**Product**
A tactical camera quadcopter: an unarmed, electric four-rotor aircraft with a stabilised camera that also carries loads.

**Who needs it**
- Police, rescue and survey teams, who order from our catalogue.
- They work from a car, send live pictures and deliver equipment where vehicles can't go.

**Targets**
- 100 aircraft a year.
- Payload: 10 kg, clamped or slung underneath, with at least 300 mm clear below its mounting when parked.
- Flight: 45 minutes in a hover without payload.
- Full thrust at least 1.8 times the loaded weight.
- Mass ready to fly, without payload: 21 kg at most.
- With propellers on, it fits a launch area of 2.1 by 1.8 m.
- For transport it comes apart with hand tools into pieces no longer than 1 m, with no separate wiring to reconnect.
- It lands at 1.5 m/s with full payload, without damage.

**Camera**
- Turns 140° each way from straight ahead.
- Looks straight down and 25° above the horizon.
- Holds the picture level through 30° of bank.

**Use and care**
- Batteries change by hand, without tools.
- Electronics can be reached with the arms in place.
- A stop control on the aircraft cuts all rotors without relying on software. One broken wire must not stop them in flight.
- Works outdoors in sun and light rain.
- Accepts the customer's long-range antenna on an SMA connector.

**Our shop**
We machine, cut and fold sheet, weld, print, form plastics and assemble electronics. Suppliers cover castings, mouldings, extrusions, composites, springs, coatings, circuit boards and drives.

**Design reasoning**

**Weight in the air and on the feet**

I budget 16 kg for the empty aircraft. The pieces and cables add up to an estimated 18.9 kg, so I size everything on that. With 10 kg of payload it weighs 28.9 × 9.81 = 284 N, or 71 N a rotor.

A loaded landing at 1.5 m/s brings 0.5 × 28.9 × 1.5² = 33 J. If legs and arms give about 27 mm like a spring, the peak is 2 × 33 / 0.027 = 2,400 N, or 600 N a foot. That averages 8.5 g; for the payload I take 11 g, about 1,100 N.

**Propellers that suit both battery and motor**

I choose 28-inch (711 mm) propellers. Hovering empty takes an estimated 1.5 N m at 3,000 rpm: 4 × 1.5 × 314 = 1,880 W. Windings and electronics bring that to about 2,200 W, so 45 minutes take 1,650 Wh.

Shaft power falls roughly as diameter grows, and torque rises with it. With 24-inch propellers the flight would use about 1,840 of the 1,865 Wh aboard. With 32-inch ones the loaded hover would need about 2.6 N m, which is all the motor can give for long.

Each rotor is driven directly. At 0.066 N m an ampere, the motor gives 2.65 N m continuously at 40 A, against 2.3 N m in a loaded hover. Its peak is 4.7 N m at 71 A, where a propeller lifts an estimated 145 N. Diagonal rotors turn alike and the two pairs turn opposite ways, so their torques cancel.

The hardened shaft runs in two 6901 bearings. The upper one is bonded against a lip and takes the thrust. A wave spring under the lower one preloads both with 33 N/mm × 1.9 mm = 63 N.

**Four arm roots on a shallow box**

The motors stand 1,400 mm apart on the diagonal. Arms meeting at one central hub would each be 700 mm long, and a landing would bend them with 600 × 0.814 = 488 N m. Roots at the fuselage's corners cut that to 600 × 0.554 = 332 N m, and leave the middle free for electronics.

The arm is a 40 × 37 mm carbon tube with a section modulus of 1,683 mm³, so it sees 197 MPa. A 30 mm tube with the same wall would see 364 MPa.

At the first rib of the root the landing moment is 385 N m. Two 1.21 mm plates, 53 mm apart, turn it into about 7.2 kN in each plate. A single plate of twice the thickness and 100 mm width would need 3,900 MPa in bending.

Folded side webs and bulkheads close the box against twist. The plates are 7075-T6, the webs 6061-T6 and the bulkheads 5052. Carbon plate would be lighter, but it can't be folded and won't hold pressed-in nuts; the whole box is screwed together.

**Legs under the motors**

Belly skids would spare the arms the landing load, but they would stand in the payload's space and the camera's view. So each motor pod has its own leg, leaning out 11°. Its sideways load is 600 × sin 11° = 114 N, which gives 45 MPa in the 35 × 33 mm tube where it leaves its socket. Two brace plates tie the socket to the arm clamp.

**Batteries and payload on one cradle**

Inside the fuselage, 92 mm packs would nearly double the 52 mm bay and be hard to reach. They stand instead on two 6.35 mm aluminium rails under the belly, located by pegs and held by straps. Each lifts off its pegs and slides out to the right.

Two 9.5 mm bars between the rails carry the payload, so it never bears on a battery. In a landing each takes 550 N, giving 550 × 106 / 4 / 85 = 171 MPa, below the yield of 6061-T6. One bar alone in that alloy would hold the 10 kg in flight, but yield in that landing. Crews may well clamp a load to one bar, so both are 7075-T6: 1,100 × 106 / 4 / 85 = 343 MPa, against a yield of about 500 MPa.

**Keeping the camera steady**

Three direct-drive motors stand in series: pan, roll and tilt. Their hollow shafts take the leads, and limited travel avoids slip rings.

When the camera looks sideways, the tilt axis has to take up the bank. Stops at 30° up and 90° down would do only in level flight, so they stand at 25 + 30 = 55° up and 90 + 30 = 120° down. The case's corners turn within 49 mm of the axis and pass the yoke's bar, at 53 mm, with 4 mm to spare; the lens ring reaches further, but stops below the bar. The leads twist 120° over 23 mm, or 5.2° a millimetre, against 160° over 25 mm, or 6.4°, at the pan motor.

A 0.31 kg camera 5 mm off balance needs 0.015 N m; the tilt motor gives 0.05 N m. Roll carries about 0.5 kg, so the same offset needs 0.025 N m of its 0.1 N m. Pan also has 0.1 N m, and in level flight gravity doesn't load its upright axis. A second bearing supports the far side of the camera, and four silicone dampers carry the whole gimbal.

**Power, wiring and the stop button**

Two bought 12-cell, 21 Ah packs feed one board through ideal diodes, so neither charges the other. At full thrust each gives 4 × 71 / 2 = 142 A if they share equally. That is only 5% under its 150 A fuse and plug, on an estimated current, and a fuller pack gives more. So the sharing must be measured with unequally charged packs, and the fuse and plug enlarged if either pack passes 150 A. The cells themselves give only 8 × 21 = 168 A, so beyond that the thrust has to be limited instead.

Leads run inside the arms to a speed controller in each pod. The arm's plug mates as the tube is pushed home. Its socket floats 0.5 mm each way, and a shroud lines it up before the contacts meet.

The stop button has two break contacts in separate loops. Either loop keeps the main switch on, so one broken wire does no harm; pressing the button opens both.

**Making a hundred a year**

This volume favours processes without dedicated dies:
- Chassis plates and rails are laser-cut; webs are cut and folded.
- Pods, clamps and the two arms beside the camera are milled, with inside radii that suit the cutters.
- The motor's base and bell and the hub pieces are turned, and both bores of the bell are cut in one chucking.
- Battery cases, fairings and lead guides are printed. The cases have faceted lower edges that print without support.
- Hull and cover are formed from PC-ABS with 3° of draft, then routed. Radio passes through them.
- The rubber feet are pressed in a simple mould.

Propellers, carbon tubes, stators, magnet rings, bearings, gimbal motors, cells and all electronics but the power board are bought.

**Assembly and field work**

The lower plate is fitted out first. Webs, bulkheads and arm roots follow, then the upper plate. The hull goes on from below, then gimbal, radio and cradle. Each arm is built on the bench with its motor and leg, pushed in, bolted and pinched. Every lead in the box is plugged in before the service lid closes it.

To reach the power board and flight controller, 36 screws free the cover and its panels, and 20 more free the lid. The arms stay on. The cover's two leads part under a hatch.

**Check against the brief**

- Payload: 337 mm stay clear below the rails. Met. With 10 kg and the parachute, 30.4 kg in all, a hover takes 2.3 × 30.4 / 28.9 = 2.4 N m of the motors' continuous 2.65 N m. The 2.3 N m is an estimate, so the motors' heat has to be measured.
- Flight: 45 minutes uses 88% of the energy, or 99% with the 1.5 kg parachute named below. The 1% left is too thin for an estimate, so this target stays open until flown with the parachute's weight. With a 20% reserve it is 41 minutes, or 36 with the parachute.
- Thrust: 4 × 145 / 284 = 2.0 times the loaded weight, or 580 / (30.4 × 9.81) = 1.9 with the parachute. That is 8% above the target on an estimated thrust, which a test stand must confirm.
- Mass: an estimated 18.9 kg, over my own budget, and 20.4 kg with the parachute. Only 0.6 kg then remains below the limit of 21 kg, so the scales must decide.
- Launch area: 1.86 × 1.56 m. Met.
- Transport: the longest piece is an arm, 0.86 m with its propeller turned along it, and its wiring parts by itself. Met.
- Landing: to be tested. I expect the plates to buckle at about 830 N a foot on a slippery floor.
- Camera: 160° each way, 120° down, 55° up and 40° of roll. Met looking ahead, through 30° of pitch or bank. When it looks sideways, the tilt axis takes up the bank out of its own travel, and the front legs cross the picture. Sideways, the hull still blocks the view above about 50°, which leaves 20° above the horizon on the low side of a 30° bank. That misses the target by 5°, and by more when the camera is turned further back. This stays open: the gimbal has to hang lower, or the brief must allow the crew to turn the nose that way instead.
- Battery change and access to electronics: met, though access takes 56 screws, and the 12 V converter needs 26 more out to lift the upper plate.
- Stop control: met in the circuit, to be tested.
- Sun and rain: ASA suits the fairings and the radio case, but the battery cases are ABS and the hull and cover PC-ABS, which age faster in sun. A supplier therefore coats their outsides with a UV-blocking paint, free of metal so that radio still passes. The hatch is sealed and the vent has a membrane, but the motors are open. To be tested.
- Antenna: an SMA jack stands in a drained fitting on the cover. Met.

Two more weak spots remain. The packs need about 320 Wh/kg with their plates and electronics, near the top of what is sold; at 260 Wh/kg the same 88% lasts about 36 minutes, or 32 with the parachute. A supplier therefore has to confirm the packs' energy and weight before release. And with four rotors, losing one motor brings the aircraft down. That could kill someone below, so it needs a parachute for the loaded weight, with its own trigger that first cuts the rotors. The mass limit leaves 2.1 kg for it, but each kilogram takes about 8% more energy in a hover, so the 45 minutes allow it only about 1.5 kg. Whether one that light can bear 30.4 kg, and finds room on the cover, has yet to be checked.

Its lines also have to reach the chassis clear of the propellers. The model that follows doesn't have the parachute yet, and the aircraft can't be released without it.

design.py (build123d, millimetres) builds the pieces and their assembly, and ends with product, the parts list, where each made piece names the folder of its shop programs. Its other words: bodies: what moves as one, the first standing still; joins: how the copies of a body hold; joints: a tree, each at 0 in the pose drawn; cables: drawn only; order: each copy with the way it comes from, and how far; show: about six seconds of the product at work; carries: the load of its use; yearly: how many are made in a year; spec: the ratings, loads, sizes and flows of such a product; drives: what moves each axis; tools: tool points with their payload; balances: it walks, flies, swims or balances. Part 1 of 4:

FILE: design.py
"""Camera quadcopter, 1,400 mm across the motors. The nose points to -y; the aircraft's right side is -x."""
import math

from build123d import *


# ---------------------------------------------------------------- layout
ARM_Z = 535                    # arm axis above the floor
ROOT_X = 162                   # mouth of each root socket from the centre line
FRONT, REAR = (-267, -21), (198, 31)                        # y of the mouth, sweep of the arm
ARMS = [(-1, *FRONT), (-1, *REAR), (1, *REAR), (1, *FRONT)]  # front right, rear right, rear left, front left
ARM_REACH = 440                # mouth of the socket to the motor axis
SPIN = [1, -1, 1, -1]          # 1 is anticlockwise from above; diagonal rotors turn alike, so that their torques cancel
BLADE_ANGLE = [4, 21, -3, -2]
PITCH = {2.5: 0.45, 3: 0.5, 4: 0.7, 8: 1.25}   # ISO metric coarse threads
TAP_DRILL = {2.5: 2.05, 3: 2.5, 4: 3.3, 8: 6.8}
CLEAR = {2.5: 2.9, 3: 3.4, 4: 4.5}             # their clearance holes
LEAD_IN = 0.5
GLUE = 0.1                     # play of a bonded seat, on the diameter
SLIP = 0.05                    # play of a sliding seat, on the diameter


def pairs(*half):
    """Places on the +x side, each with its mirror image."""
    return [(side * x, y) for x, y in half for side in (1, -1)]


def four(x, y, centre=0):
    return pairs((x, centre - y), (x, centre + y))


def polar(radius, angles, centre=0):
    return [(centre + radius * math.cos(math.radians(a)), radius * math.sin(math.radians(a))) for a in angles]


def symmetric(half):
    """A whole outline from the corners of its +x half."""
    return half + [(-x, *rest) for x, *rest in half[::-1] if x]


def oblong(width, length, radius, x=0, y=0):
    return [(x + i * width / 2, y + j * length / 2, radius) for i, j in ((1, -1), (1, 1), (-1, 1), (-1, -1))]


SQUARE, DIAGONAL = (0, 90, 180, 270), (45, 135, 225, 315)

# ---------------------------------------------------------------- fuselage; outlines are corners (x, y, radius)
HALF_WIDTH = 112
NOSE = [(0, -414, 200), (HALF_WIDTH, -388, 70)]
TAIL = [(HALF_WIDTH, 235, 200), (98, 333, 50), (0, 350, 250)]
WAIST = [(HALF_WIDTH, -188, 14), (80, -170, 10), (80, 94, 10), (HALF_WIDTH, 112, 14)]
DECK_PLAN, HULL_PLAN = symmetric(NOSE + TAIL), symmetric(NOSE + WAIST + TAIL)
SHEET = 1.21
BAY = 52                       # clear height between the chassis plates
FLOOR_Z, CEILING_Z = ARM_Z - BAY / 2, ARM_Z + BAY / 2
KEEL_Z, DECK_Z = FLOOR_Z - SHEET, CEILING_Z + SHEET
COVER_T, HULL_T, DRAFT = 1.3, 1.25, 3
HULL_GAP, HULL_EDGE = 3.5, 7   # room for screw heads under the lower plate; radius of the hull's lower edge
HULL_Z, HULL_RIM = KEEL_Z - HULL_GAP - HULL_T, CEILING_Z - 0.3
GASKET_T, GASKET_FREE, GASKET_W = 1.4, 2, 5     # foam strip against chafing, as squeezed and as cut; the bay is vented, not sealed
COVER_POST, PANEL_POST = 29, 25     # tops of the posts above the upper plate's underside: under the cover, and under the hatch and the vent
BOARD_POST, STUD_L = 8, 8      # self-clinching posts and studs
POST_HOLE, STUD_HOLE = 4.2, 3  # seats of an M3 self-clinching post or nut, and of a stud
COVER_Z, TOP_Z = DECK_Z + GASKET_T, CEILING_Z + COVER_POST + COVER_T
BEVEL, BEVEL_EDGE = 22, 4
PANEL_T = 2
COVER_SCREWS = pairs((48, -371), (80, -322), (80, -264), (34, -252), (80, -112), (35, -114), (35, -60), (80, -10), (80, 82), (37, 94), (37, 168), (66, 304)) + [(0, -378), (0, 314)]
HATCH_Y, VENT_Y, WINDOW_Y, MAST_Y, FITTING_Y = -190, 238, -87, -16, 135
HATCH_PLAN = symmetric([(19, HATCH_Y - 51, 5), (30, HATCH_Y - 38, 5), (30, HATCH_Y + 51, 5)])
HATCH_SCREWS = pairs((16, HATCH_Y - 44), (25.5, HATCH_Y), (25.5, HATCH_Y + 44))     # the middle pair keeps the seal squeezed
HATCH_OPENING = oblong(36, 72, 6, y=HATCH_Y)
SEAL_FREE, SEAL_STOP = 3, (5, 3.2, 2)     # closed-cell foam under the hatch, squeezed by a third down to a spacer on each screw
VENT_PLAN = oblong(76, 92, 6, y=VENT_Y)
VENT_SCREWS = four(31, 39, VENT_Y)
VENT_SLOTS, VENT_SLOT, VENT_PITCH = 4, (56, 8), 17
MEMBRANE_T, MEMBRANE_FREE = 0.26, 0.3     # clamped under the vent panel, as squeezed and as cut: it passes air and no water
WINDOW_PLAN = oblong(56, 44, 6, y=WINDOW_Y)
SCOOP_PLAN = [(52, -232, 2), (78, -240, 2), (78, -140, 2), (72, -140, 2)]
CREASE_PLAN = oblong(4, 150, 1.5, 68, 205)
SEAM_PLANS = [oblong(2, 84, 0.8, 35, -310), oblong(2, 80, 0.8, 80, -61), oblong(2, 70, 0.8, 80, 36)]
DENTS = [(HATCH_PLAN, COVER_POST - PANEL_POST, -0.5), (VENT_PLAN, COVER_POST - PANEL_POST, -0.5), (oblong(28, 2, 0.8, y=-345), 1, 0),   # floor, depth, inset
         *[(plan if side > 0 else [(-x, y, r) for x, y, r in plan[::-1]], depth, 0)
           for plan, depth in ((SCOOP_PLAN, 6), (CREASE_PLAN, 2.5), *[(seam, 1) for seam in SEAM_PLANS]) for side in (1, -1)]]
COVER_OPENINGS = [HATCH_OPENING, oblong(58, 64, 6, y=VENT_Y), oblong(40, 28, 6, y=WINDOW_Y)]
LEAD_HOLE, LEAD_SEAL_BORE, LEAD_SEAL_SQUEEZE = 9, 2.5, 0.5     # in the cover, a grommet seals each such hole round its lead
NOSE_LIGHT, NOSE_LIGHT_Z, LIGHT_T = (146, 10), 546, 2.4
INLET_D, INLETS = 3, [(-345 + 4.5 * k, 538) for k in range(-2, 3)]     # y and z; the slot in each cheek of the nose is a row of holes

# Inside the fuselage. Between the arm roots the two plates, two side webs and two bulkheads are screwed into a closed box, which takes the twist
LIP, LIP_HOLE = 13, 8                           # the webs' folded lips: width, and place of the screws
BEND_R, WEB_BEND_R = 1.6, 3.6                   # inside radii in the bulkheads' 5052 and the side webs' 6061-T6
WEB_X, WEB_Y, WEB_L = 64, -44, 308              # outer face, middle and length of a side web
WEB_LOW, WEB_HIGH = (25, 103), (0, 48, 97, 145)     # its screws in the lower and the upper plate, each way from its middle
WEB_WINDOWS, WEB_WINDOW_D = (-120, -76, -32), 30
LEFT_WEB_WINDOWS = (32, 76)                     # where the right web has the batteries' sockets
# Each side web runs on past the bulkheads, and its ends are folded against a rib of the arm roots: a landing's shear goes from root to web, not through the plates
WEB_EAR_H, WEB_EAR_EDGE, WEB_EAR_Z, WEB_LIP_L = 42, 6, (12, -12), WEB_L - 2
# The top of the box is a lid on the webs' screws; with it off, every plug and fuse, the board and the flight controller lie open, and the arm roots stay screwed down
SERVICE_LID, SERVICE_OPENING = (152, 304), (124, 284)
COUPLER, COUPLER_X, COUPLER_Y = (10, 22, 9), 7, -172     # in-line plugs under the hatch, where the cover's two leads part
BULKHEAD_HALF, BULKHEAD_LIPS = WEB_X - SHEET, (48, 17)      # half lengths of its long and short lips
BULKHEAD_SCREWS, BULKHEAD_END_SCREW, BULKHEAD_WINDOW, BULKHEAD_WINDOW_X = (-40, 0, 40), 10, (44, 28, 12), 29
NOSE_WEB_X, NOSE_WEB_Y = 45, -315.5             # two more bulkheads stand lengthways in the nose and carry the gimbal
STANDOFFS, STANDOFF_D = pairs((74, 290)) + [(0, 150), (0, -256)], 6.35     # the last two keep the plates from buckling between the roots
HULL_SCREWS = pairs((66, -362), (80, -286), (78, 232), (42, 312)) + [(0, WEB_Y), (0, 172)]
DIMPLE_D = 14
BOARD_Y, BOARD_SIZE, BOARD_T = 21, (96, 136), 2
BOARD_SCREWS = four(43, 63)
BOARD_TOP = KEEL_Z + BOARD_POST + BOARD_T
LUG_HEIGHT = BOARD_TOP + 10                     # the heavy leads end in lugs on M5 terminals
PACK_TERMINAL_Y, PACK_PITCH = 38, 16            # middle of each battery's pair of terminals; plus lies toward the board's end
ARM_TERMINAL_X, ARM_TERMINAL_Y = (13, 29), 61   # plus and minus
CONVERTER_PLUG, STOP_PLUG, SENSE_PLUG = (40, 38), (-40, 0), (-40.6, 52.6)     # upright: AMASS XT30, a sealed, latching JST JWPF and a latching JST GH
QS8, QS8_EAR = (33, 16), 21                     # the batteries' panel sockets, QS8 size with signal contacts, in the right side web: width and thickness, place of the screws
PACK_SOCKETS = [BOARD_Y + end * PACK_TERMINAL_Y for end in (-1, 1)]
PILOT_Y, PILOT_SIZE = -132, (40, 76, 10)                    # flight controller's carrier
PILOT_CUBE, PILOT_PORT = (38, 38, 18), 25                   # its sockets stand ahead of and behind the cube
PILOT_TRAY, PILOT_DAMPERS, PILOT_SCREWS = (62, 104), four(23, 44), four(15, 30)
DAMPER_D, DAMPER_H = 12, 20
GEL_D, GEL_H = 9, 8            # the flight controller's bobbins work by a waist of soft gel: 4 x 0.95 N/mm under 0.1 kg is 31 Hz, a third of the blade-pass frequency
UNIT_EAR, UNIT_EAR_T = 10, 2
RADIO_Y, DROP_Y = -176, -208   # the radio's case under the belly, and where its leads come down
UNITS = {"Gimbal controller": (-322, (50, 34, 12)), "Converter 5 V": (-288, (44, 26, 14)),     # y, size of the case
         "Converter 12 V": (174, (52, 28, 18)), "Receiver": (WINDOW_Y, (38, 22, 11)), "Video radio": (RADIO_Y + 7, (60, 46, 22))}
FLOOR_UNITS = ["Gimbal controller", "Converter 5 V", "Converter 12 V"]
SWITCH_Y, SWITCH_D = 320, 10   # M10 x 0.75 panel button
# Under the box the lower plate has only diamonds, whose diagonal bars carry shear; between each pair of roots both plates are whole
DIAMOND, DIAMONDS = 28, [(0, -116), (0, -71), (0, -17), (0, 37), *pairs((27, 10), (27, 64))]
LOWER_WINDOWS = [(0, -305, 36, 70), (0, 244, 136, 116), (78, -326, 30, 50)]    # x, y, width, length; each has its mirror image
UPPER_WINDOWS = [(0, -318, 76, 104), (0, 238, 50, 124), (80, -347, 34, 32), (83, -293, 42, 42), (68, 232, 60, 96), (32, 322, 40, 22)]
WINDOW_R, LOWER_INSET = 8, 11  # the hull passes over the lower plate with the fairings' nuts in it

# ---------------------------------------------------------------- arm; x runs outward from the mouth of the root socket
TUBE_D, TUBE_BORE, TUBE_GRIP = 40, 37, 60       # stock roll-wrapped carbon tube, 40 x 37
PIN_FROM_END, PIN_HOLE = 36, 4.2
INSERT_L, INSERT_BORE = 48, 35                  # bonded against crushing
PIN_SLEEVE = (6.35, 36.4)                       # bonded across each insert, so that no bolt enters the leads' room
ROOT_D, ROOT_L, ROOT_HOLE = 43, 124, 4.3     # close holes in the chassis plates keep the arm level
ROOT_RIBS, RIB_T, RIB_W, RIB_D = (-88, -120), 8, 45, 66     # the ribs that lie between the chassis plates
ROOT_SCREWS = [(x, y) for x in ROOT_RIBS for y in (15, -15)]
RIB_SCALLOPS, RIB_SCALLOP_D = [(0, 38), (0, -38)], 32     # between the screws, to save weight
ROOT_PIN_X = PIN_FROM_END - TUBE_GRIP
ROOT_SLIT, SLIT = 44, 2
COLLAR_D, COLLAR_L, COLLAR_BLOCK = 48, 19, 10
COLLAR_PLAN = [(24.5, -25, 12), (24.5, 32, 2), (-24.5, 32, 2), (-24.5, -25, 12)]
CLAMP_HALF = COLLAR_PLAN[0][0]
PINCH_Z, SAW_SLIT = 26.5, 1.6
FAIRING_PLAN, FAIRING_T = [(-43, -25, 6), (34, -25, 10), (34, 25, 10), (-43, 25, 6)], 2.4
FAIRING_SCREWS = [(-36, 16), (-36, -16)]
FAIRING_D, FAIRING_RIB, FAIRING_PLAY = 48, 4, 1
NOTCH = ROOT_D + 3
# Each arm plugs in as it is pushed home: an AMASS XT90 (2+2), with two power and two signal contacts, stands upright on the arm's axis
XT90, XT90_PITCH, ARM_PLUG_X, ARM_SOCKET_L, ARM_PLUG_L = (22, 11), 11, -54, 24, 14
PLUG_GAP = 1                   # the tube meets its stop before the plug can bottom
# The plug seats on a shoulder in its holder, which the bolt's sleeve clocks and sets in depth. The socket's carrier floats in the root, and its shroud
# takes the holder's nose 6 mm before the contacts meet, and so lines them up
HOLDER_WALL, HOLDER_PLAY, STOP_L = 1.2, 0.2, 6
FIN, FLOAT, END_FLOAT = 1.6, 0.5, 0.2           # thickness of the fins; the carrier's play each way, across and along
SHROUD_L, SHROUD_PLAY, SHROUD_LEAD, NOSE_LEAD = 15, 0.2, 1.2, 0.6
KEY_X, KEY_FINS_L = -TUBE_GRIP - STOP_L / 2, 9  # two set screws in the stop ring stand between the carrier's fins
GUIDE_L, LEAD_ROOM, DIVIDER = 12, (19, 10.6), 8.2     # the leads pass above and below a wall that encloses the sleeve
SPACER_X, LEAD_SPACER_T = (100, 222), 10        # foam discs carry the leads along the tube

# ---------------------------------------------------------------- motor node; the origin is on the motor axis, at the height of the arm
POD_R, POD_LOW_R, POD_HALF, POD_WALL, POD_FLOOR = 52, 49, 23, 1.5, 2
POD_BOSS_R, POD_STEP, POD_ANGLES = 4.2, 0.3, (40, 130, 230, 320)
POD_SCREWS = polar(POD_R, POD_ANGLES)
SNOUT_X, SNOUT_W, SNOUT_BORE = -55, 56, 38
SNOUT_SCREWS, SNOUT_POCKET = four(23, 17), (52, 20)     # hollow between the screws
CORNER_R, WIDE_CORNER_R = 4.2, 6.5              # inside corners that the cutters leave
ESC_SIZE, ESC_SCREWS, ESC_BOSS = (56, 36, 15), pairs((36, 0)), 4
POD_DRAINS, POD_DRAIN_D = [(-20, 30), (-20, -30)], 18     # they also let the controller's cooling air out
POD_LIGHT, POD_LIGHT_Z = (52, 7), -13
POD_VENTS, POD_VENT_D, POD_VENT_Z = [side * a for a in (79, 85, 91, 115) for side in (1, -1)], 3, 12     # angles round the pod
SNOUT_DIMPLES, SNOUT_DIMPLE = [(-49, 6)], (5, 4)     # x and z; diameter and depth
CLAMP_D, CLAMP_END, CLAMP_FLANGE, CLAMP_RIB = 44, -118, 4, 14
CLAMP_LUG, RIB_DIMPLES, RIB_DIMPLE = (10, 9), [(-71, 0), (-81, 0)], (3, 2)
TUBE_END = CLAMP_END + TUBE_GRIP
TUBE_L = ARM_REACH + TUBE_END + TUBE_GRIP
EAR_W, EAR_Z, EAR_R, EAR_WEB_Z = 12, -32.5, 4.5, -28.5
PINCH_X, BRACE_X = -108, -69
SAW_D, SAW_Z, SAW_X = 50, -44, -85              # where the slitting saw stops
PLATE_R, PLATE_T, PLATE_RIM, PLATE_RIM_W = 53, 2.5, 5, 3
PLATE_WINDOW, PLATE_SPOKE = (30, 47), 13
MOTOR_SCREWS = polar(25, DIAGONAL)
PLATE_HOLES, PLATE_HOLE = polar(21, SQUARE), 10     # they lead air past the motor's fins

# Motor; turned pieces are profiles of (radius, z) or (radius, z, corner radius), from below
BASE_Z = POD_HALF + PLATE_T
BEARING = (12, 24, 6)          # 6901
BEARING_Z = (30, 78)
SHAFT_R, SEAT_R, LIP_R = BEARING[0] / 2, BEARING[1] / 2, 10
# The inner rings are pressed on the hardened, ground shaft and clamped end to end with their spacers. The upper outer ring is bonded against its lip and takes the thrust;
# the lower one slides in an O-ring, which keeps it from creeping, and a wave spring under it preloads both
JOURNAL_R, HOUSING_R = SHAFT_R + 0.003, SEAT_R + 0.01      # k5 and G7
WAVE_SPRING, WAVES, WAVE_FREE, WAVE_H = (23.6, 19, 0.3), 3.5, 3.5, 1.6     # 33 N/mm: 63 N as drawn, and 47 to 68 N over the tolerances of rings and lengths
WAVE_TURNS = 3                                             # coiled crest to crest
O_RING, O_GROOVE = (24, 1), (0.8, 1.3)                     # bore and cord; depth and width of its groove
SPIGOT_Z = BEARING_Z[0] - WAVE_H                           # top of the motor plate's spigot, on which the spring stands
STATOR_Z, STATOR_H, STATOR_R, STATOR_BORE_R, SLOTS = 59, 17, 47, 16, 24
MAGNET_R, POLES = 50.7, 28
BACK_IRON, MAGNET_W, AIR_GAP = 1.9, 7, 0.6     # the steel ring behind the magnets, their width, and their distance from the stator
STATOR_SEAT_R = STATOR_BORE_R - SLIP / 2      # bonded with retaining compound
LIP_Z = BEARING_Z[1] + BEARING[2]
BASE_OUT = [(31.5, BASE_Z), (32, BASE_Z + 0.5), (32, 35), (17.5, 52), (17.5, STATOR_Z), (STATOR_SEAT_R, STATOR_Z),
            (STATOR_SEAT_R, STATOR_Z + STATOR_H - 1), (14.5, STATOR_Z + STATOR_H + 1), (14.5, 85.5), (14, 86)]
BASE_IN = [(HOUSING_R + LEAD_IN, BASE_Z), (HOUSING_R, BASE_Z + LEAD_IN), (HOUSING_R, LIP_Z), (LIP_R, LIP_Z), (LIP_R, 86)]
O_RING_Z = BEARING_Z[0] + BEARING[2] / 2
BASE_GROOVES = [(HOUSING_R + O_GROOVE[0], (O_RING_Z - O_GROOVE[1] / 2, O_RING_Z + O_GROOVE[1] / 2)), (13, (38, 55)), (14.2, (55, 74))]     # radius and ends; the bore is relieved between the seats
BASE_HUB_R, BASE_LEG, BASE_FIN, BASE_LEG_TOP = 14.5, 8, 2, 52
BELL_Z, BELL_HUB_Z, BELL_TOP = 50, 94, 103
BELL_OUT = [(52.6, BELL_Z), (53, BELL_Z + 0.4), (53, 53), (52, 55), (52, 79.5), (53, 81.5), (53, 84.2), (52.2, 85), (49, 85), (21, 98), (19, 100), (19, BELL_TOP)]
BELL_IN = [(51.7, BELL_Z), (51.7, 53), (MAGNET_R, 55), (MAGNET_R, STATOR_Z + STATOR_H), (50, STATOR_Z + STATOR_H), (50, 81),
           (21, BELL_HUB_Z), (SHAFT_R, BELL_HUB_Z), (SHAFT_R, BELL_TOP)]
SPOKES, SPOKE_W, BELL_WINDOW, BELL_CORNER_R = 6, 4, (23, 48.5), 3.4
BELL_HOLES, BELL_HOLE = polar(13.5, SQUARE), 5.5     # in the hub, to save weight
SHAFT_HEAD_R, SHAFT_TOP, SHAFT_PRESS, SHAFT_THREAD = 7.5, 109, 0.018, 14
SHAFT_Z = BEARING_Z[0] + 0.7   # short of the end washer, which so clamps the rings
RELIEF_R, RELIEF_RAMP = SHAFT_R - 0.15, 1
SHAFT_SEATS = [(JOURNAL_R, SHAFT_Z + RELIEF_RAMP, BEARING_Z[0] + BEARING[2] + 1), (JOURNAL_R, BEARING_Z[1] - 1, LIP_Z + 1), (SHAFT_R + SHAFT_PRESS, BELL_HUB_Z, BELL_TOP - 2.5)]     # ground: radius and ends
SHAFT_HEAD = [(RELIEF_R, BELL_TOP), (SHAFT_HEAD_R - SLIP / 2, BELL_TOP), (SHAFT_HEAD_R - SLIP / 2, SHAFT_TOP - LEAD_IN), (SHAFT_HEAD_R - 0.5, SHAFT_TOP)]
SHAFT_IN = [(TAP_DRILL[8] / 2, SHAFT_Z), (TAP_DRILL[8] / 2, LIP_Z + 2.6), (4.5, LIP_Z + 3), (4.5, SHAFT_TOP)]     # hollow
SPACERS = {"Inner spacer": (15, 12.1, BEARING_Z[1] - BEARING_Z[0] - BEARING[2]), "Bell spacer": (15, 12.1, BELL_HUB_Z - LIP_Z)}   # outside, bore, length
SPACER_WAIST_R, SPACER_WAIST_Z = 6.9, (4, 38)     # of the inner spacer, to save weight
END_WASHER = (15, 8.4, 5)      # thick, since it bridges the bearing's bore; its screw is tightened to 6 N m

# Propeller and hub
PROP_Z, PROP_T, PROP_BOSS_D, PROP_PILOT_R = 135, 12, 40, 5
HUB_SCREWS = polar(12, DIAGONAL)
HUB_R, HUB_BORE_R, HUB_FLOOR, HUB_TOP, LID_TOP, CAP_Z, CAP_TOP, CAP_SEAT = 32.5, 31.3, 105.5, 149.2, 153, 149, 161, 155
LID_GAP = 0.5                  # the lid bears on the propeller, not on the cup
HUB_OUT = [(19, BELL_TOP), (19, 104.5), (28, 112), (28, 119), (HUB_R, 123.5), (HUB_R, HUB_TOP)]
HUB_IN = [(SHAFT_HEAD_R, BELL_TOP), (SHAFT_HEAD_R, HUB_FLOOR), (18, HUB_FLOOR), (26.8, 112.7), (26.8, 119.5), (HUB_BORE_R, 124), (HUB_BORE_R, HUB_TOP)]
HUB_NOTCH, HUB_NOTCH_Z = 31, 134
CORE_OUT = [(15.3, HUB_FLOOR), (15.8, HUB_FLOOR + 0.5), (15.8, PROP_Z), (PROP_PILOT_R - SLIP / 2, PROP_Z), (PROP_PILOT_R - SLIP / 2, PROP_Z + 5), (PROP_PILOT_R - 0.5, PROP_Z + 5.5)]
CORE_IN = [(SHAFT_HEAD_R + LEAD_IN, HUB_FLOOR), (SHAFT_HEAD_R, HUB_FLOOR + LEAD_IN), (SHAFT_HEAD_R, PROP_Z - 3), (0, PROP_Z - 3), (0, PROP_Z + 5.5)]
CORE_WAIST_R, CORE_WAIST_Z = 9.5, (HUB_FLOOR + 2.5, PROP_Z - 4.5)     # a spool, to save weight
LID_OUT = [(HUB_BORE_R - 0.6, PROP_Z + PROP_T), (HUB_BORE_R - 0.1, PROP_Z + PROP_T + 0.5), (HUB_BORE_R - 0.1, HUB_TOP + LID_GAP), (HUB_R, HUB_TOP + LID_GAP), (HUB_R, LID_TOP - 1), (HUB_R - 1, LID_TOP)]
LID_IN = [(4, PROP_Z + PROP_T), (4, CAP_Z), (26, CAP_Z), (29, LID_TOP)]
CAP_OUT = [(17.5, CAP_Z), (17.5, CAP_TOP, 3), (13, CAP_TOP)]
CAP_COUNTERBORE, CAP_HOLES, CAP_HOLE = 7.5, polar(11.5, SQUARE), 5
CAP_IN = [(5, CAP_Z), (5, CAP_TOP)]
CAP_WINDOWS, CAP_WINDOW_D, CAP_WINDOW_Z = polar(22, SQUARE), 19.05, (153.5, 157.5)     # in its side, between the screws
BLADE = [(13, 13, 26, 9, 0), (35, 13.5, 28, 8.5, 8), (57, 15, 44, 8, 19), (79, 17, 64, 7.5, 24), (101, 18.5, 76, 7, 20), (128, 19.5, 78, 6.5, 16), (160, 19.5, 73, 5.8, 13),
         (195, 18.5, 65, 5, 11), (230, 17, 56.5, 4.2, 9), (265, 15, 47.5, 3.5, 8), (297, 13, 39, 2.8, 7), (322, 11, 32, 2.3, 6.5), (339, 9, 26, 1.9, 6.5), (349, 6, 19, 1.5, 6),
         (355.5, 1, 7, 1, 6)]   # radius, leading edge, chord, thickness, twist for a pitch of 9.2 inches

# ---------------------------------------------------------------- leg; z runs up the leg, from 0 where its axis meets the pod
LEG_X, LEG_LEAN = 15, 11
LEG_COLLAR_X, LEG_COLLAR_R, LEG_COLLAR_H, LEG_LUG_R = 19, 28, 26, 3.8
LEG_SCREWS = polar(31, (65, 120, 240, 295), 17)
LEG_EAR = (-21, -37)           # x and z of the brace's bolt
SOCKET_R, SOCKET_LOW_R, SOCKET_TOP, SOCKET_END = 25, 19, -7, -175
LEG_TUBE, SHIN_TUBE = (35, 33), (28, 26)        # stock roll-wrapped carbon tubes
LEG_TUBE_Z, SHIN_TUBE_Z = (-412, -110), (-505, -396)
SOCKET_OUT = [(SOCKET_LOW_R - 0.8, SOCKET_END), (SOCKET_LOW_R, SOCKET_END + 0.8), (SOCKET_LOW_R, -112), (SOCKET_R - GLUE / 2, -33), (SOCKET_R - GLUE / 2, SOCKET_TOP - 0.4), (SOCKET_R - 0.45, SOCKET_TOP)]
SOCKET_IN = [(LEG_TUBE[0] / 2 + LEAD_IN, SOCKET_END), (LEG_TUBE[0] / 2, SOCKET_END + LEAD_IN), (LEG_TUBE[0] / 2, LEG_TUBE_Z[1]), (16.5, LEG_TUBE_Z[1]), (16.5, -107), (18.1, -107), (23.8, -33), (23.8, SOCKET_TOP)]
LEG_PIN_Z, LEG_PIN_FLAT = -144, 0.5
LEG_SLEEVE = (7, 34.2)         # bonded across the tube; the socket closes on its ends
FERRULE_OUT = [(15.5, -436), (16, -435.5), (16, LEG_TUBE_Z[0] - 2.5), (17.2, LEG_TUBE_Z[0] - 1.3), (17.2, LEG_TUBE_Z[0]), (LEG_TUBE[1] / 2 - GLUE / 2, LEG_TUBE_Z[0]), (LEG_TUBE[1] / 2 - GLUE / 2, -394.5), (15.9, -394)]
FERRULE_IN = [(SHIN_TUBE[0] / 2 + LEAD_IN, -436), (SHIN_TUBE[0] / 2, -435.5), (SHIN_TUBE[0] / 2, SHIN_TUBE_Z[1]), (13, SHIN_TUBE_Z[1]), (13, -394)]
FERRULE_RELIEF = (15, (-427, -405))           # radius and ends; the shin is bonded in the two lands
SOLE_R, FOOT_R, FOOT_H, FLUTES = 15, 24, 36, 6
FOOT_Z = -(ARM_Z - POD_HALF - SOLE_R * math.sin(math.radians(LEG_LEAN))) / math.cos(math.radians(LEG_LEAN))
FOOT_OUT = [(SOLE_R, 0), (FOOT_R, 7, 5), (FOOT_R - 1.5, FOOT_H, 2.5), (18, FOOT_H)]
FOOT_PARTING = 9
FOOT_IN = [(0, 0), (0, 6), (11, 6), (12, SHIN_TUBE_Z[0] - FOOT_Z), (SHIN_TUBE[0] / 2, SHIN_TUBE_Z[0] - FOOT_Z), (SHIN_TUBE[0] / 2, FOOT_H)]
LUG_Z, LUG_X, LUG_BOLT = (-163, -138), -31.5, (-27, -157)
BRACE_T = SHEET

# ---------------------------------------------------------------- batteries
PACK_TOP, CASE_H, CASE_WALL, CASE_R, CASE_BAND = 452, 46, 1.3, 14, 3
CASE_EDGE = [(0, 8), (5.5, 2.5), (12, 0)]       # height and inset of the rounded edge, in facets that print
CASE_LIP, CASE_LIP_H, TONGUE, CASE_SEAM = 2.5, 4, 2, 0.4
CORNER_BAND = (44, 36)
CORNER_HOLLOW = [(7, 3), (12.5, CASE_WALL - CASE_BAND), (38, CASE_WALL - CASE_BAND), (42, 2)]     # height and inset of the room behind the corner bands
CASE_BOSS_R, CASE_BOSS_INSET, CASE_SEAT = 4.9, 11, 7
SEAM_Z, SEAT_Z = PACK_TOP - CASE_H, PACK_TOP - 2 * CASE_H
MAIN_Y = (-15, 191)
MAIN, RADIO = dict(size=(204, 186), bands=(27,), panels=(64,)), dict(size=(110, 94), bands=(), panels=())
SIDE_PANEL, SIDE_PANEL_Z, SIDE_RIVET_D = (14, 18, 0.8), 26, 3
STRAP_W, STRAP_T = 45, 1.5
# The cells lie between glass-fibre plates on foam pads, which leave them 6 mm to swell
CELLS, PAD, PAD_X = (184, 152, 73), (18, 120, 10), (40, 72)
PACK_LEAD_Y, PACK_LEAD_HOLE, PACK_LEAD_BAND = -58, 18, 28     # the leads leave by a grommet in the seam, on the right side
RADIO_POSTS = four(36, 28)
ANTENNA_STRIP, ANTENNA_STRIP_Y = (70, 12, 1), 29     # the two radio links' dipoles lie on the floor of the radio's case, where they see the ground
RADIO_VENT, RADIO_VENTS, RADIO_LOUVRE, RADIO_LOUVRES = (60, 3.5), (-9, 0, 9), (3, 18), (-24, -16, -8, 0, 8, 16, 24)

# The batteries stand on two rails, on pegs, and their straps hold them down; they lift off the pegs and slide out to the right
RAIL_X, RAIL_T, RAIL_CHORD, RAIL_END = WEB_X - LIP_HOLE, 6.35, 11, 260
HANGERS, HANGER_EDGES = (-118, 88), (-5.5, 2.5)     # y of each hanger's head, and its front and rear edge from there
HAUNCH = (19, 68)                                   # depth and half length of the chord under the rear hanger
STRUT_REACH, STRUT_Z, STRUT_W = 58, 464, 6
HEAD, HEAD_PITCH = (20, 12), 12
RAIL_HEADS = [y - reach for y in HANGERS for reach in (STRUT_REACH, 0)]
RAIL_SCREWS = pairs(*[(RAIL_X, y + k * HEAD_PITCH / 2) for y in RAIL_HEADS for k in (-1, 1)])
PEG_Y = 45
PEGS = [place for y in MAIN_Y for place in four(RAIL_X, PEG_Y, y)]
CROSS_Z, CROSS_W = (372, 484), 8                    # a cross brace between each pair of hangers
PAYLOAD_Y, PAYLOAD_Z, PAYLOAD_D, PAYLOAD_EYE_R = (-68, 48), 344, 9.525, 7     # two bars under the batteries, ahead of and behind the centre of thrust
PAYLOAD_L, PAYLOAD_THREAD = 2 * RAIL_X - RAIL_T, 12

# ---------------------------------------------------------------- mast and antenna socket; z from the top of the cover
MAST_TUBE, MAST_TUBE_L, MAST_TUBE_Z = (12, 10), 48, (8, 58)
MAST_SCREWS, MAST_FOOT_T, MAST_FOOT_H, MAST_FOOT_R = polar(35, DIAGONAL), 3, 32, 9
MAST_R, MAST_RECESS = MAST_TUBE[0] / 2, (12, 2)     # room for the grommet under the foot
MAST_PLATE, MAST_PLATE_ARM, MAST_PLATE_HUB = (60, 45), 18, (72, 72)     # spreads a knock on the mast under the cover
SLEEVE_OUT = [(7.5, 43), (8.5, 44), (8.5, 48), (7.5, 50), (7.5, 64), (8.5, 66), (8.5, 70), (7.5, 71)]
SLEEVE_IN = [(MAST_R, 43), (MAST_R, MAST_TUBE_Z[0] + MAST_TUBE_L), (5, MAST_TUBE_Z[0] + MAST_TUBE_L), (5, MAST_TUBE_Z[1]), (MAST_R, MAST_TUBE_Z[1]), (MAST_R, 71)]
ANTENNA_R, ANTENNA_SEAM, ANTENNA_FLOOR, ANTENNA_STEP_R = 40, 122, 116, 37
DISH_OUT = [(7.8, 88), (11.5, 111), (32, 113.5, 12), (ANTENNA_R, 119, 4), (ANTENNA_R, ANTENNA_SEAM)]
DISH_IN = [(MAST_R, 88), (MAST_R, MAST_TUBE_Z[1] + MAST_TUBE_L), (4, MAST_TUBE_Z[1] + MAST_TUBE_L), (4, ANTENNA_FLOOR), (30, ANTENNA_FLOOR), (34, ANTENNA_SEAM - 2.5),
           (ANTENNA_STEP_R, ANTENNA_SEAM - 2.5), (ANTENNA_STEP_R, ANTENNA_SEAM)]
RADOME_OUT = [(ANTENNA_STEP_R - GLUE / 2, ANTENNA_SEAM - 2), (ANTENNA_STEP_R - GLUE / 2, ANTENNA_SEAM), (ANTENNA_R, ANTENNA_SEAM), (ANTENNA_R, 130, 7), (18, 133), (17, 134), (7, 134), (6, 135.5)]
RADOME_IN = [(35, ANTENNA_SEAM - 2), (35, 127), (27, 130), (0, 130), (0, 135.5)]
GNSS_D, GNSS_H = 54, 10
SEAT_OUT, SEAT_IN = [(33, 0), (33, 2), (30, 5)], [(6, 0), (6, 5)]
FITTING_Z, FITTING_FLANGE, FITTING_R, FITTING_TOP, JACK_R = 5, 3, 11.5, 46, 3.25
FITTING_PLAN = [(34, -12, 6), (34, 12, 6), (0, 25, 22), (-34, 12, 6), (-34, -12, 6), (0, -25, 22)]
FITTING_SCREWS = pairs((25, 0))
FITTING_OUT = [(36, FITTING_Z), (36, FITTING_Z + FITTING_FLANGE), (FITTING_R, FITTING_Z + FITTING_FLANGE), (FITTING_R, FITTING_TOP - 1), (FITTING_R - 1, FITTING_TOP)]
JACK_Z, JACK_GRIP, DRAIN_D = 33, 8, 3      # seat of a sealed press-in SMA jack, with a drain beside it
FITTING_IN = [(9, FITTING_Z), (9, JACK_Z - JACK_GRIP), (JACK_R, JACK_Z - JACK_GRIP), (JACK_R, JACK_Z), (9, JACK_Z), (9, FITTING_TOP - LEAD_IN), (9 + LEAD_IN, FITTING_TOP)]

# ---------------------------------------------------------------- gimbal; the origin is where its three axes cross
GIMBAL_Y, GIMBAL_Z = -366, 397
GIMBAL_DAMPERS = four(31, 19)
BIG_MOTOR, SMALL_MOTOR = (40, 17, 10, 9), (28, 20, 8, 7)    # diameter, height, radius of the screws, bore
BIG_PILOT, SMALL_PILOT = (12, 3.5), (10, 1.5)               # diameter and length of the spigot on each face, which centres the motor in a reamed hole
PAN_ARM_T, PAN_ARM_Z, PAN_ARM_KNEE, PAN_ARM_BEND, PAN_ARM_R, PAN_ARM_NECK = 4.76, 60, 27, 8, 21, 16
PAN_Z = PAN_ARM_Z + PAN_ARM_T
PAN_TOP = KEEL_Z - DAMPER_H - SHEET - GIMBAL_Z
HOUSING_OUT = [(22, PAN_Z + 1), (24, PAN_Z + 4), (24, PAN_TOP - 7), (25, PAN_TOP - 6), (25, PAN_TOP - 0.5), (24.5, PAN_TOP)]
HOUSING_IN = [(21, PAN_Z + 1), (21, PAN_Z + BIG_MOTOR[1]), (BIG_PILOT[0] / 2, PAN_Z + BIG_MOTOR[1]), (BIG_PILOT[0] / 2, PAN_TOP)]
HOUSING_GROOVE_R, HOUSING_GROOVE_Z = 23.3, (PAN_Z + 12, PAN_Z + 13.5)
HOUSING_POCKET = (22.5, 13.5, 5.5)     # radii and depth, under the damper plate
BAR_Y, BAR_T, BAR_H = 53, 7, 24
ROLL_Y = BAR_Y + BAR_T + BIG_MOTOR[1]
CAMERA, CAMERA_R, CAMERA_WALL, CAMERA_BEVEL, CAMERA_LID = (60, 72, 74), 7, 1.5, 3, 6
CAMERA_X = CAMERA[0] / 2
CAMERA_SCREWS = four(CAMERA[1] / 2 - CAMERA_R, CAMERA[2] / 2 - CAMERA_R)
YOKE_X, YOKE_T, YOKE_CUP_R = 49, 7, 16.5
YOKE_BOLTS = [(BAR_Y + BAR_T / 2, z) for z in (7, -7)]
YOKE_REBATE = 1.5              # each arm sits against the bar with a shoulder
GROOVE_W, GROOVE_DEPTH, ARM_GROOVE_DEPTH = 6.35, 3.5, 4.5     # for the leads
BUSH_WALL = 0.7                # nylon bushes in the leads' holes
PIVOT_BEARING, PIVOT_PIN_L, PIVOT_PRESS, RING_PLAY = (6, 13, 5), 16, 0.03, 0.03     # 686: its outer ring is bonded, and an h8 pin slides in its inner ring
PIVOT_HOLES, PIVOT_HOLE = polar(11.5, range(0, 360, 60)), (7, 22)     # in the pivot arm's boss, so that the yoke balances about its roll axis
LENS_Z, LENS_SEAT_R, GLASS_R, GLASS_T = -5, 21, 18.5, 2
RING_OUT = [(LENS_SEAT_R - GLUE / 2, -2), (LENS_SEAT_R - GLUE / 2, 0), (25, 0), (25, 7), (24, 8)]
RING_IN = [(16, -2), (16, 1), (GLASS_R, 1), (GLASS_R, 4.5), (20.5, 4.5), (22, 8)]
BADGE, BADGE_Z, BADGE_DEPTH = (30, 7), 25.5, 0.6
CORE, CORE_SCREWS = (40, 40, 30), four(14, 9, LENS_Z)      # camera module
SENSOR, SENSOR_Z = (24, 6, 9), 15.5                        # the gimbal's gyro, on the camera's back wall
SENSOR_SCREWS = pairs((9, SENSOR_Z))


# ================================================================ sketch and feature helpers
def corners(points, inset=0, closed=True):
    """For each corner of an anticlockwise outline: where its arc starts, its middle and its end, after moving the sides in by inset."""
    out = []
    for i, (x, y, *radius) in enumerate(points):
        here = Vector(x, y)
        if not closed and i in (0, len(points) - 1):
            out.append((here, here, here))
            continue
        before = (here - Vector(*points[i - 1][:2])).normalized()
        after = (Vector(*points[(i + 1) % len(points)][:2]) - here).normalized()
        turn = math.atan2(before.cross(after).Z, before.dot(after))
        inward = Vector(-before.Y - after.Y, before.X + after.X).normalized()
        here += inward * (inset / math.cos(turn / 2))
        r = max(radius[0] - inset * math.copysign(1, turn), 0) if radius and radius[0] else 0
        reach = r * abs(math.tan(turn / 2))
        out.append((here - before * reach, here + inward * math.copysign(r / math.cos(turn / 2) - r, turn), here + after * reach))
    return out


def outline(points, inset=0):
    """A face bounded by straight sides and round corners."""
    arcs, edges = corners(points, inset), []
    for (_, _, last), (start, middle, end) in zip(arcs[-1:] + arcs, arcs):
        if (start - last).length > 1e-6:
            edges.append(Edge.make_line(last, start))
        if (end - start).length > 1e-6:
            edges.append(Edge.make_three_point_arc(start, middle, end))
    return Face(Wire(edges))


def half_section(outside, inside):
    """The section of a turned piece, in the XZ plane."""
    return Plane.XZ * outline(outside + inside[::-1])


def blended(sketch, radius):
    """The sketch with its inside corners filled to a radius; a negative radius rounds its outside corners instead."""
    return Face(sketch.face().outer_wire().offset_2d(radius).offset_2d(-radius))


def level(z, down=False):
    """The plane at height z, looking up or down; looking down, its y is turned round."""
    return Plane((0, 0, z), (1, 0, 0), (0, 0, -1 if down else 1))


def bore(plane, places, d, depth=None):
    """Holes into the piece being built, from a plane that looks out of it; right through if there is no depth."""
    with BuildSketch(plane if depth else plane.offset(500), mode=Mode.PRIVATE) as holes:
        with Locations(*places):
            Circle(d / 2)
    extrude(holes.sketch, amount=depth or 1000, dir=-plane.z_dir, mode=Mode.SUBTRACT)


def tap_drill_depth(size, depth):
    return depth + 2 * PITCH[size]


def tap(plane, places, size, depth):
    """Blind threads, with the tapping drill's hole beyond them."""
    bore(plane, places, size, depth)
    bore(plane, places, TAP_DRILL[size], tap_drill_depth(size, depth))


def lead_in(plane, d, size=LEAD_IN):
    """A chamfer on the mouth of the bore at a plane's origin."""
    add(Solid.make_cone(d / 2 - 0.1, d / 2 + size, size + 0.1, plane.offset(-size - 0.1)), mode=Mode.SUBTRACT)


def turned(outside, inside):
    with BuildPart() as piece:
        revolve(half_section(outside, inside), Axis.Z)
    return piece.part


def bush_profile(d, inside, length, edge=0.3):
    return [(d / 2 - edge, 0), (d / 2, edge), (d / 2, length - edge), (d / 2 - edge, length)], [(inside / 2, 0), (inside / 2, length)]


def sectors(inner, outer, angles, spoke, radius):
    """The windows of a spoked wheel, with round corners."""
    with BuildSketch() as windows:
        Circle(outer)
        Circle(inner, mode=Mode.SUBTRACT)
        for angle in angles:
            Rectangle(outer + 1, spoke, rotation=angle, align=(Align.MIN, Align.CENTER), mode=Mode.SUBTRACT)
        fillet([v for v in windows.vertices() if abs(v.Y) > 1e-6 or any(a % 360 == 0 for a in angles)], radius)
    return windows.sketch


# ================================================================ frames
ROOT_AT = [Pos(side * ROOT_X, y, ARM_Z) * Rot(0, 0, sweep if side > 0 else 180 - sweep) for side, y, sweep in ARMS]
NODE_AT = [root * Pos(ARM_REACH, 0, 0) for root in ROOT_AT]
WAIST_SIDE = [-side * math.copysign(1, sweep) for side, _, sweep in ARMS]     # the side of each root that is in the open
ROTOR_AT = [Pos(node.position) * Rot(0, 0, angle) for node, angle in zip(NODE_AT, BLADE_ANGLE)]
LEG = Pos(LEG_X, 0, -POD_HALF) * Rot(0, -LEG_LEAN, 0)
LEG_AT = [node * LEG for node in NODE_AT]
GIMBAL_AT, MAST_AT, FITTING_AT = Pos(0, GIMBAL_Y, GIMBAL_Z), Pos(0, MAST_Y, TOP_Z), Pos(0, FITTING_Y, TOP_Z)
SLOPE = math.tan(math.radians(DRAFT))
WALL_X = HALF_WIDTH - (CEILING_Z - ARM_Z) * SLOPE
WALL_AT = [Plane((side * WALL_X, y - (ROOT_X - WALL_X) * math.tan(math.radians(sweep)), ARM_Z), (0, math.copysign(1, sweep), 0), (side, 0, -SLOPE)).location
           for side, y, sweep in ARMS]      # on the hull's wall where each arm leaves it; x points away from the waist


def spot(frame, *point):
    return (frame * Pos(*point)).position


def in_leg(x, z):
    """A place in the leg's frame, as x and z of the node."""
    place = spot(LEG, x, 0, z)
    return place.X, place.Z


def unit_screws(name):
    y, (width, _, _) = UNITS[name]
    return pairs((width / 2 + UNIT_EAR / 2, y))


def upright(x, y, inward):
    """The frame of a web: on its outer face, with y up and z toward the side that its lower lip is on."""
    return Plane((x, y, ARM_Z), Vector(0, 0, 1).cross(Vector(inward)), inward).location


def each_way(reaches):
    return sorted({side * reach for reach in reaches for side in (1, -1)})


def in_plan(frames, places):
    """Places on the lips of webs, as x and y of the aircraft."""
    return [tuple(spot(frame, x, 0, z))[:2] for frame in frames for x, z in places]


WEB_AT = [upright(side * WEB_X, WEB_Y, (-side, 0, 0)) for side in (-1, 1)]
BULKHEAD_AT = [*[upright(0, WEB_Y + end * WEB_L / 2, (0, -end, 0)) for end in (-1, 1)], *[upright(side * NOSE_WEB_X, NOSE_WEB_Y, (side, 0, 0)) for side in (-1, 1)]]
# Holes in the lips, as x and z of a web
WEB_LOW_NUTS, WEB_HIGH_NUTS = [(x, LIP_HOLE) for x in each_way(WEB_LOW)], [(x, SHEET - LIP_HOLE) for x in each_way(WEB_HIGH)]
WEB_RAIL_HOLES, BULKHEAD_NUTS = [(y - WEB_Y, LIP_HOLE) for x, y in RAIL_SCREWS if x > 0], [(x, LIP_HOLE) for x in BULKHEAD_SCREWS]
WEB_END_SCREWS = four(WEB_L / 2 - LIP_HOLE, BULKHEAD_END_SCREW)
WEB_SOCKETS = [(y - WEB_Y, LUG_HEIGHT - ARM_Z) for y in PACK_SOCKETS]
SOCKET_SCREWS = [(x + ear, y) for x, y in WEB_SOCKETS for ear in (-QS8_EAR, QS8_EAR)]
LOWER_WEB_SCREWS = in_plan(WEB_AT, WEB_LOW_NUTS) + in_plan(BULKHEAD_AT, BULKHEAD_NUTS)

SERVICE_SCREWS, NOSE_WEB_SCREWS = in_plan(WEB_AT, WEB_HIGH_NUTS) + in_plan(BULKHEAD_AT[:2], BULKHEAD_NUTS), in_plan(BULKHEAD_AT[2:], BULKHEAD_NUTS)
EAR_RIBS = [ROOT_RIBS[sweep > 0] for _, _, sweep in ARMS]     # a web meets the outer rib of a front root, and the inner rib of a rear one
EAR_AT = [root * Plane((rib, side * RIB_W / 2, 0), (1, 0, 0), (0, side, 0)).location for root, rib, side in zip(ROOT_AT, EAR_RIBS, WAIST_SIDE)]     # on the rib's flat
EAR_SCREWS = [(0, z) for z in WEB_EAR_Z]
CHASSIS_SCREWS = [tuple(spot(root, x, y, 0))[:2] for root in ROOT_AT for x, y in ROOT_SCREWS]
BOARD_POSTS = [(x, y + BOARD_Y) for x, y in BOARD_SCREWS]
UNIT_POSTS = [place for name in FLOOR_UNITS for place in unit_screws(name)]
DAMPERS = [(x, y + GIMBAL_Y) for x, y in GIMBAL_DAMPERS] + [(x, y + PILOT_Y) for x, y in PILOT_DAMPERS]
LOWER_GROMMETS, UPPER_GROMMETS, GROMMET_HOLE = [(0, GIMBAL_Y), (0, DROP_Y)], [(0, DROP_Y)], 16
STUDS, RADIO_STUDS = COVER_SCREWS + HATCH_SCREWS + VENT_SCREWS, [(x, y + RADIO_Y) for x, y in RADIO_POSTS]
SERVICE_STUDS = [(x, y) for x, y in STUDS if abs(x) < SERVICE_LID[0] / 2 and abs(y - WEB_Y) < SERVICE_LID[1] / 2]
DECK_STUDS = [place for place in STUDS if place not in SERVICE_STUDS]
DRIVER_HOLES, DRIVER_HOLE = DAMPERS[:2], 7     # the gimbal comes off with the upper plate in place
BRACE_BOLTS = [(BRACE_X, EAR_Z), LEG_EAR, in_leg(*LUG_BOLT)]


# ================================================================ fuselage
def hull_form(wall=0, top=HULL_RIM):
    """The hull's outside, or with a wall its inside, as one body."""
    with BuildPart() as form:
        extrude(level(top) * outline(HULL_PLAN, wall - (top - CEILING_Z) * SLOPE), amount=top - HULL_Z - wall, dir=(0, 0, -1), taper=DRAFT)
        fillet(form.faces().sort_by(Axis.Z)[0].edges(), HULL_EDGE - wall)
        if wall >= 0:
            r = DIMPLE_D / 2 + wall * math.tan(math.pi / 8)
            with Locations(*[(x, y, HULL_Z + wall - 1) for x, y in HULL_SCREWS]):
                Cone(r + HULL_GAP + 1, r, HULL_GAP + 1, align=(Align.CENTER, Align.CENTER, Align.MIN), mode=Mode.SUBTRACT)
    return form.part


HULL_OPENINGS = [oblong(RAIL_T + 2, HEAD[0] + 4, 3.4, x, y) for x, y in pairs(*[(RAIL_X, y) for y in RAIL_HEADS])]
HULL_HOLES = {CLEAR[3]: HULL_SCREWS, LEAD_HOLE: RADIO_STUDS, SWITCH_D + 0.3: [(0, SWITCH_Y)], GROMMET_HOLE: DAMPERS[:4] + LOWER_GROMMETS}
LIGHT_HOLE, NOTCH_PLAN = 4, oblong(64, NOTCH, 7, -56)
PLUG_NOTCHES, PLUG_NOTCH_Z = [oblong(30, QS8[0] + 7, 7, -WAIST[1][0], y) for y in PACK_SOCKETS], LUG_HEIGHT - QS8[1] / 2 - 2
CHEEKS = [Plane((side * HALF_WIDTH, 0, 0), (0, 1, 0), (side, 0, 0)) for side in (1, -1)]
INLET_DEPTH = 10


def inlets(cheek):
    return [(y, z * cheek.z_dir.X) for y, z in INLETS]


def make_hull():
    with BuildPart() as hull:
        add(hull_form())
        add(hull_form(HULL_T, CEILING_Z + 2), mode=Mode.SUBTRACT)
        for plan in HULL_OPENINGS:
            extrude(level(HULL_Z - 1) * outline(plan), amount=HULL_T + 2, mode=Mode.SUBTRACT)
        for d, places in HULL_HOLES.items():
            bore(level(KEEL_Z + 1), places, d, KEEL_Z + 2 - HULL_Z)
        for root, wall in zip(ROOT_AT, WALL_AT):
            extrude(root * Pos(0, 0, -NOTCH / 2) * outline(NOTCH_PLAN), amount=BAY, mode=Mode.SUBTRACT)
            bore(Plane(wall).offset(1), FAIRING_SCREWS, CLEAR[3], 5)
        for plan in PLUG_NOTCHES:
            extrude(level(PLUG_NOTCH_Z) * outline(plan), amount=BAY, mode=Mode.SUBTRACT)
        for cheek in CHEEKS:
            bore(cheek, inlets(cheek), INLET_D, INLET_DEPTH)
        bore(Plane.XZ.offset(-NOSE[0][1]), [(0, NOSE_LIGHT_Z)], LIGHT_HOLE, 15)
    return hull.part


def cover_form(wall=0, bottom=COVER_Z):
    """The cover's outside, or with a wall its inside, as one body."""
    with BuildPart() as form:
        extrude(level(bottom) * outline(DECK_PLAN, wall + (bottom - COVER_Z) * SLOPE), amount=TOP_Z - wall - bottom, taper=DRAFT)
        chamfer(form.faces().sort_by(Axis.Z)[-1].edges(), BEVEL - 0.6 * wall)
        fillet([e for e in form.edges() if e.bounding_box().size.Z < 0.01 and e.center().Z > bottom + 1], BEVEL_EDGE - wall)
        for plan, depth, inset in DENTS:
            grown = inset - wall * math.tan(math.pi / 8)
            loft([level(TOP_Z - depth - wall) * outline(plan, grown), level(TOP_Z - wall + 1) * outline(plan, grown - depth - 1)], ruled=True, mode=Mode.SUBTRACT)
    return form.part


MAST_BOLTS, FITTING_BOLTS = [(x, y + MAST_Y) for x, y in MAST_SCREWS], [(x, y + FITTING_Y) for x, y in FITTING_SCREWS]
COVER_HOLES = {CLEAR[3]: STUDS + MAST_BOLTS + FITTING_BOLTS, LEAD_HOLE: [(0, MAST_Y), (0, FITTING_Y)]}


def make_cover():
    with BuildPart() as cover:
        add(cover_form())
        add(cover_form(COVER_T, COVER_Z - 2), mode=Mode.SUBTRACT)
        for plan in COVER_OPENINGS:
            extrude(level(COVER_Z) * outline(plan), amount=COVER_POST + 2, mode=Mode.SUBTRACT)
        for d, places in COVER_HOLES.items():
            bore(level(TOP_Z), places, d)
    return cover.part


def make_gasket():
    with BuildPart() as gasket:
        extrude(outline(DECK_PLAN), amount=GASKET_FREE)
        extrude(outline(DECK_PLAN, GASKET_W), amount=GASKET_FREE, mode=Mode.SUBTRACT)
    return gasket.part


def make_hatch():
    with BuildPart() as hatch:
        extrude(outline(HATCH_PLAN), amount=PANEL_T)
        bore(Plane.XY, HATCH_SCREWS, CLEAR[3])
    return hatch.part


def make_hatch_seal():
    """Drawn as it is cut."""
    with BuildPart() as seal:
        extrude(outline(HATCH_PLAN), amount=SEAL_FREE)
        extrude(outline(HATCH_OPENING), amount=SEAL_FREE, mode=Mode.SUBTRACT)
        bore(Plane.XY, HATCH_SCREWS, SEAL_STOP[0])
    return seal.part


def make_vent_panel():
    with BuildPart() as panel:
        with BuildSketch():
            add(outline(VENT_PLAN))
            with Locations((0, VENT_Y)), GridLocations(0, VENT_PITCH, 1, VENT_SLOTS):
                SlotOverall(*VENT_SLOT, mode=Mode.SUBTRACT)
        extrude(amount=PANEL_T)
        bore(Plane.XY, VENT_SCREWS, CLEAR[3])
    return panel.part


def make_radio_window():
    with BuildPart() as window:
        extrude(outline(WINDOW_PLAN), amount=PANEL_T)
    return window.part


def chassis_plate(plan, inset, windows, openings, holes):
    with BuildPart() as plate:
        with BuildSketch():
            add(outline(plan, inset))
            for x, y, width, length in windows:
                with Locations(*[(middle, y) for middle in each_way([x])]):
                    RectangleRounded(width, length, WINDOW_R, mode=Mode.SUBTRACT)
            add(openings, mode=Mode.SUBTRACT)
        extrude(amount=SHEET)
        for d, places in holes.items():
            bore(Plane.XY, places, d)
    return plate.part


def make_lower_plate():
    with BuildSketch() as diamonds:
        with Locations(*DIAMONDS):
            RectangleRounded(DIAMOND, DIAMOND, 5, rotation=45)
    return chassis_plate(HULL_PLAN, LOWER_INSET, LOWER_WINDOWS, diamonds.sketch, {
        ROOT_HOLE: CHASSIS_SCREWS, CLEAR[3]: LOWER_WEB_SCREWS + STANDOFFS + RAIL_SCREWS + DAMPERS, POST_HOLE: BOARD_POSTS + UNIT_POSTS + HULL_SCREWS, STUD_HOLE: RADIO_STUDS,
        GROMMET_HOLE: LOWER_GROMMETS, 22: [(0, SWITCH_Y)]})


def make_upper_plate():
    return chassis_plate(DECK_PLAN, 0, UPPER_WINDOWS, outline(oblong(*SERVICE_OPENING, 4, y=WEB_Y)), {
        ROOT_HOLE: CHASSIS_SCREWS, CLEAR[3]: SERVICE_SCREWS + NOSE_WEB_SCREWS + STANDOFFS, STUD_HOLE: DECK_STUDS, DRIVER_HOLE: DRIVER_HOLES, GROMMET_HOLE: UPPER_GROMMETS})


def make_service_lid():
    """Without windows: it is also a second roof over the flight controller and the board."""
    with BuildPart() as lid:
        extrude(outline(oblong(*SERVICE_LID, 5, y=WEB_Y)), amount=SHEET)
        bore(Plane.XY, SERVICE_SCREWS, CLEAR[3])
        bore(Plane.XY, SERVICE_STUDS, STUD_HOLE)
        bore(Plane.XY, unit_screws("Receiver"), POST_HOLE)
    return lid.part


def lip_section(edge, up=True, bend_r=BEND_R):
    """Half of a folded sheet, from its middle to a lip whose outer face lies at edge."""
    inner, heel = edge - math.copysign(SHEET, edge), bend_r + SHEET
    points = [(0, 0), (edge, 0, heel), (edge, LIP), (inner, LIP), (inner, SHEET, bend_r), (0, SHEET)]
    return outline(points if up else [(x, SHEET - z, *radius) for x, z, *radius in points])


def on_side(y, places):
    """Places given as x and z of the piece, on the plane beside(y)."""
    return [(x, -math.copysign(1, y) * z) for x, z in places]


WEB_LIP_HOLES = [(-BAY / 2, POST_HOLE, WEB_LOW_NUTS), (-BAY / 2, CLEAR[3], WEB_RAIL_HOLES), (BAY / 2, POST_HOLE, WEB_HIGH_NUTS)]


def web_ear(arm):
    """An end of the right web: the plane of its face on the rib, the x of its heel, its length from there, and the angle of its fold."""
    face, angle = Plane(WEB_AT[0].inverse() * EAR_AT[arm]), 90 - abs(ARMS[arm][2])
    reach = (face.origin.Z - SHEET) / face.x_dir.Z
    return face, face.origin.X - reach * face.x_dir.X, reach + WEB_EAR_EDGE, angle


WEB_EARS = [web_ear(arm) for arm in (0, 1)]


def ear_section(face, heel, length, angle):
    end, tip = math.copysign(1, heel), Vector(heel, 0, SHEET) + face.x_dir * length
    start, inner_tip = end * (WEB_L / 2 - LIP), tip + face.z_dir * SHEET
    return outline([(start, SHEET), (heel, SHEET, WEB_BEND_R + SHEET), (tip.X, tip.Z), (inner_tip.X, inner_tip.Z), (heel - end * SHEET * math.tan(math.radians(angle / 2)), 0, WEB_BEND_R), (start, 0)])


def side_web(left):
    """A Z of sheet with an ear at each end, lying flat: x runs along the aircraft, and y is the height above the arm axis."""
    with BuildPart() as web:
        for edge in (-BAY / 2, BAY / 2):
            extrude(Plane.YZ * lip_section(edge, up=edge < 0, bend_r=WEB_BEND_R), amount=WEB_LIP_L / 2, both=True)
        for ear in WEB_EARS:
            extrude(Plane.XZ * ear_section(*ear), amount=WEB_EAR_H / 2, both=True)
            bore(ear[0].offset(SHEET), EAR_SCREWS, CLEAR[4], SHEET)
        bore(Plane.XY.offset(SHEET), [(x, 0) for x in WEB_WINDOWS + LEFT_WEB_WINDOWS * left], WEB_WINDOW_D, SHEET)
        bore(Plane.XY.offset(SHEET), WEB_END_SCREWS + SOCKET_SCREWS * (not left), CLEAR[3], SHEET)
        for y, d, places in WEB_LIP_HOLES:
            bore(beside(y), on_side(y, places), d, SHEET)
        if left:
            mirror(about=Plane.YZ, mode=Mode.REPLACE)
        else:
            with BuildSketch():
                with Locations(*WEB_SOCKETS):
                    RectangleRounded(QS8[0] + 0.5, QS8[1] + 0.5, 1.5)
            extrude(amount=SHEET, mode=Mode.SUBTRACT)
    return web.part


def make_side_web():
    return side_web(left=False)


def make_left_side_web():
    return side_web(left=True)


BULKHEAD_ENDS = [Plane((side * BULKHEAD_HALF, 0, 0), (0, side, 0), (side, 0, 0)) for side in (1, -1)]
BULKHEAD_END_NUTS = pairs((BULKHEAD_END_SCREW, LIP_HOLE))
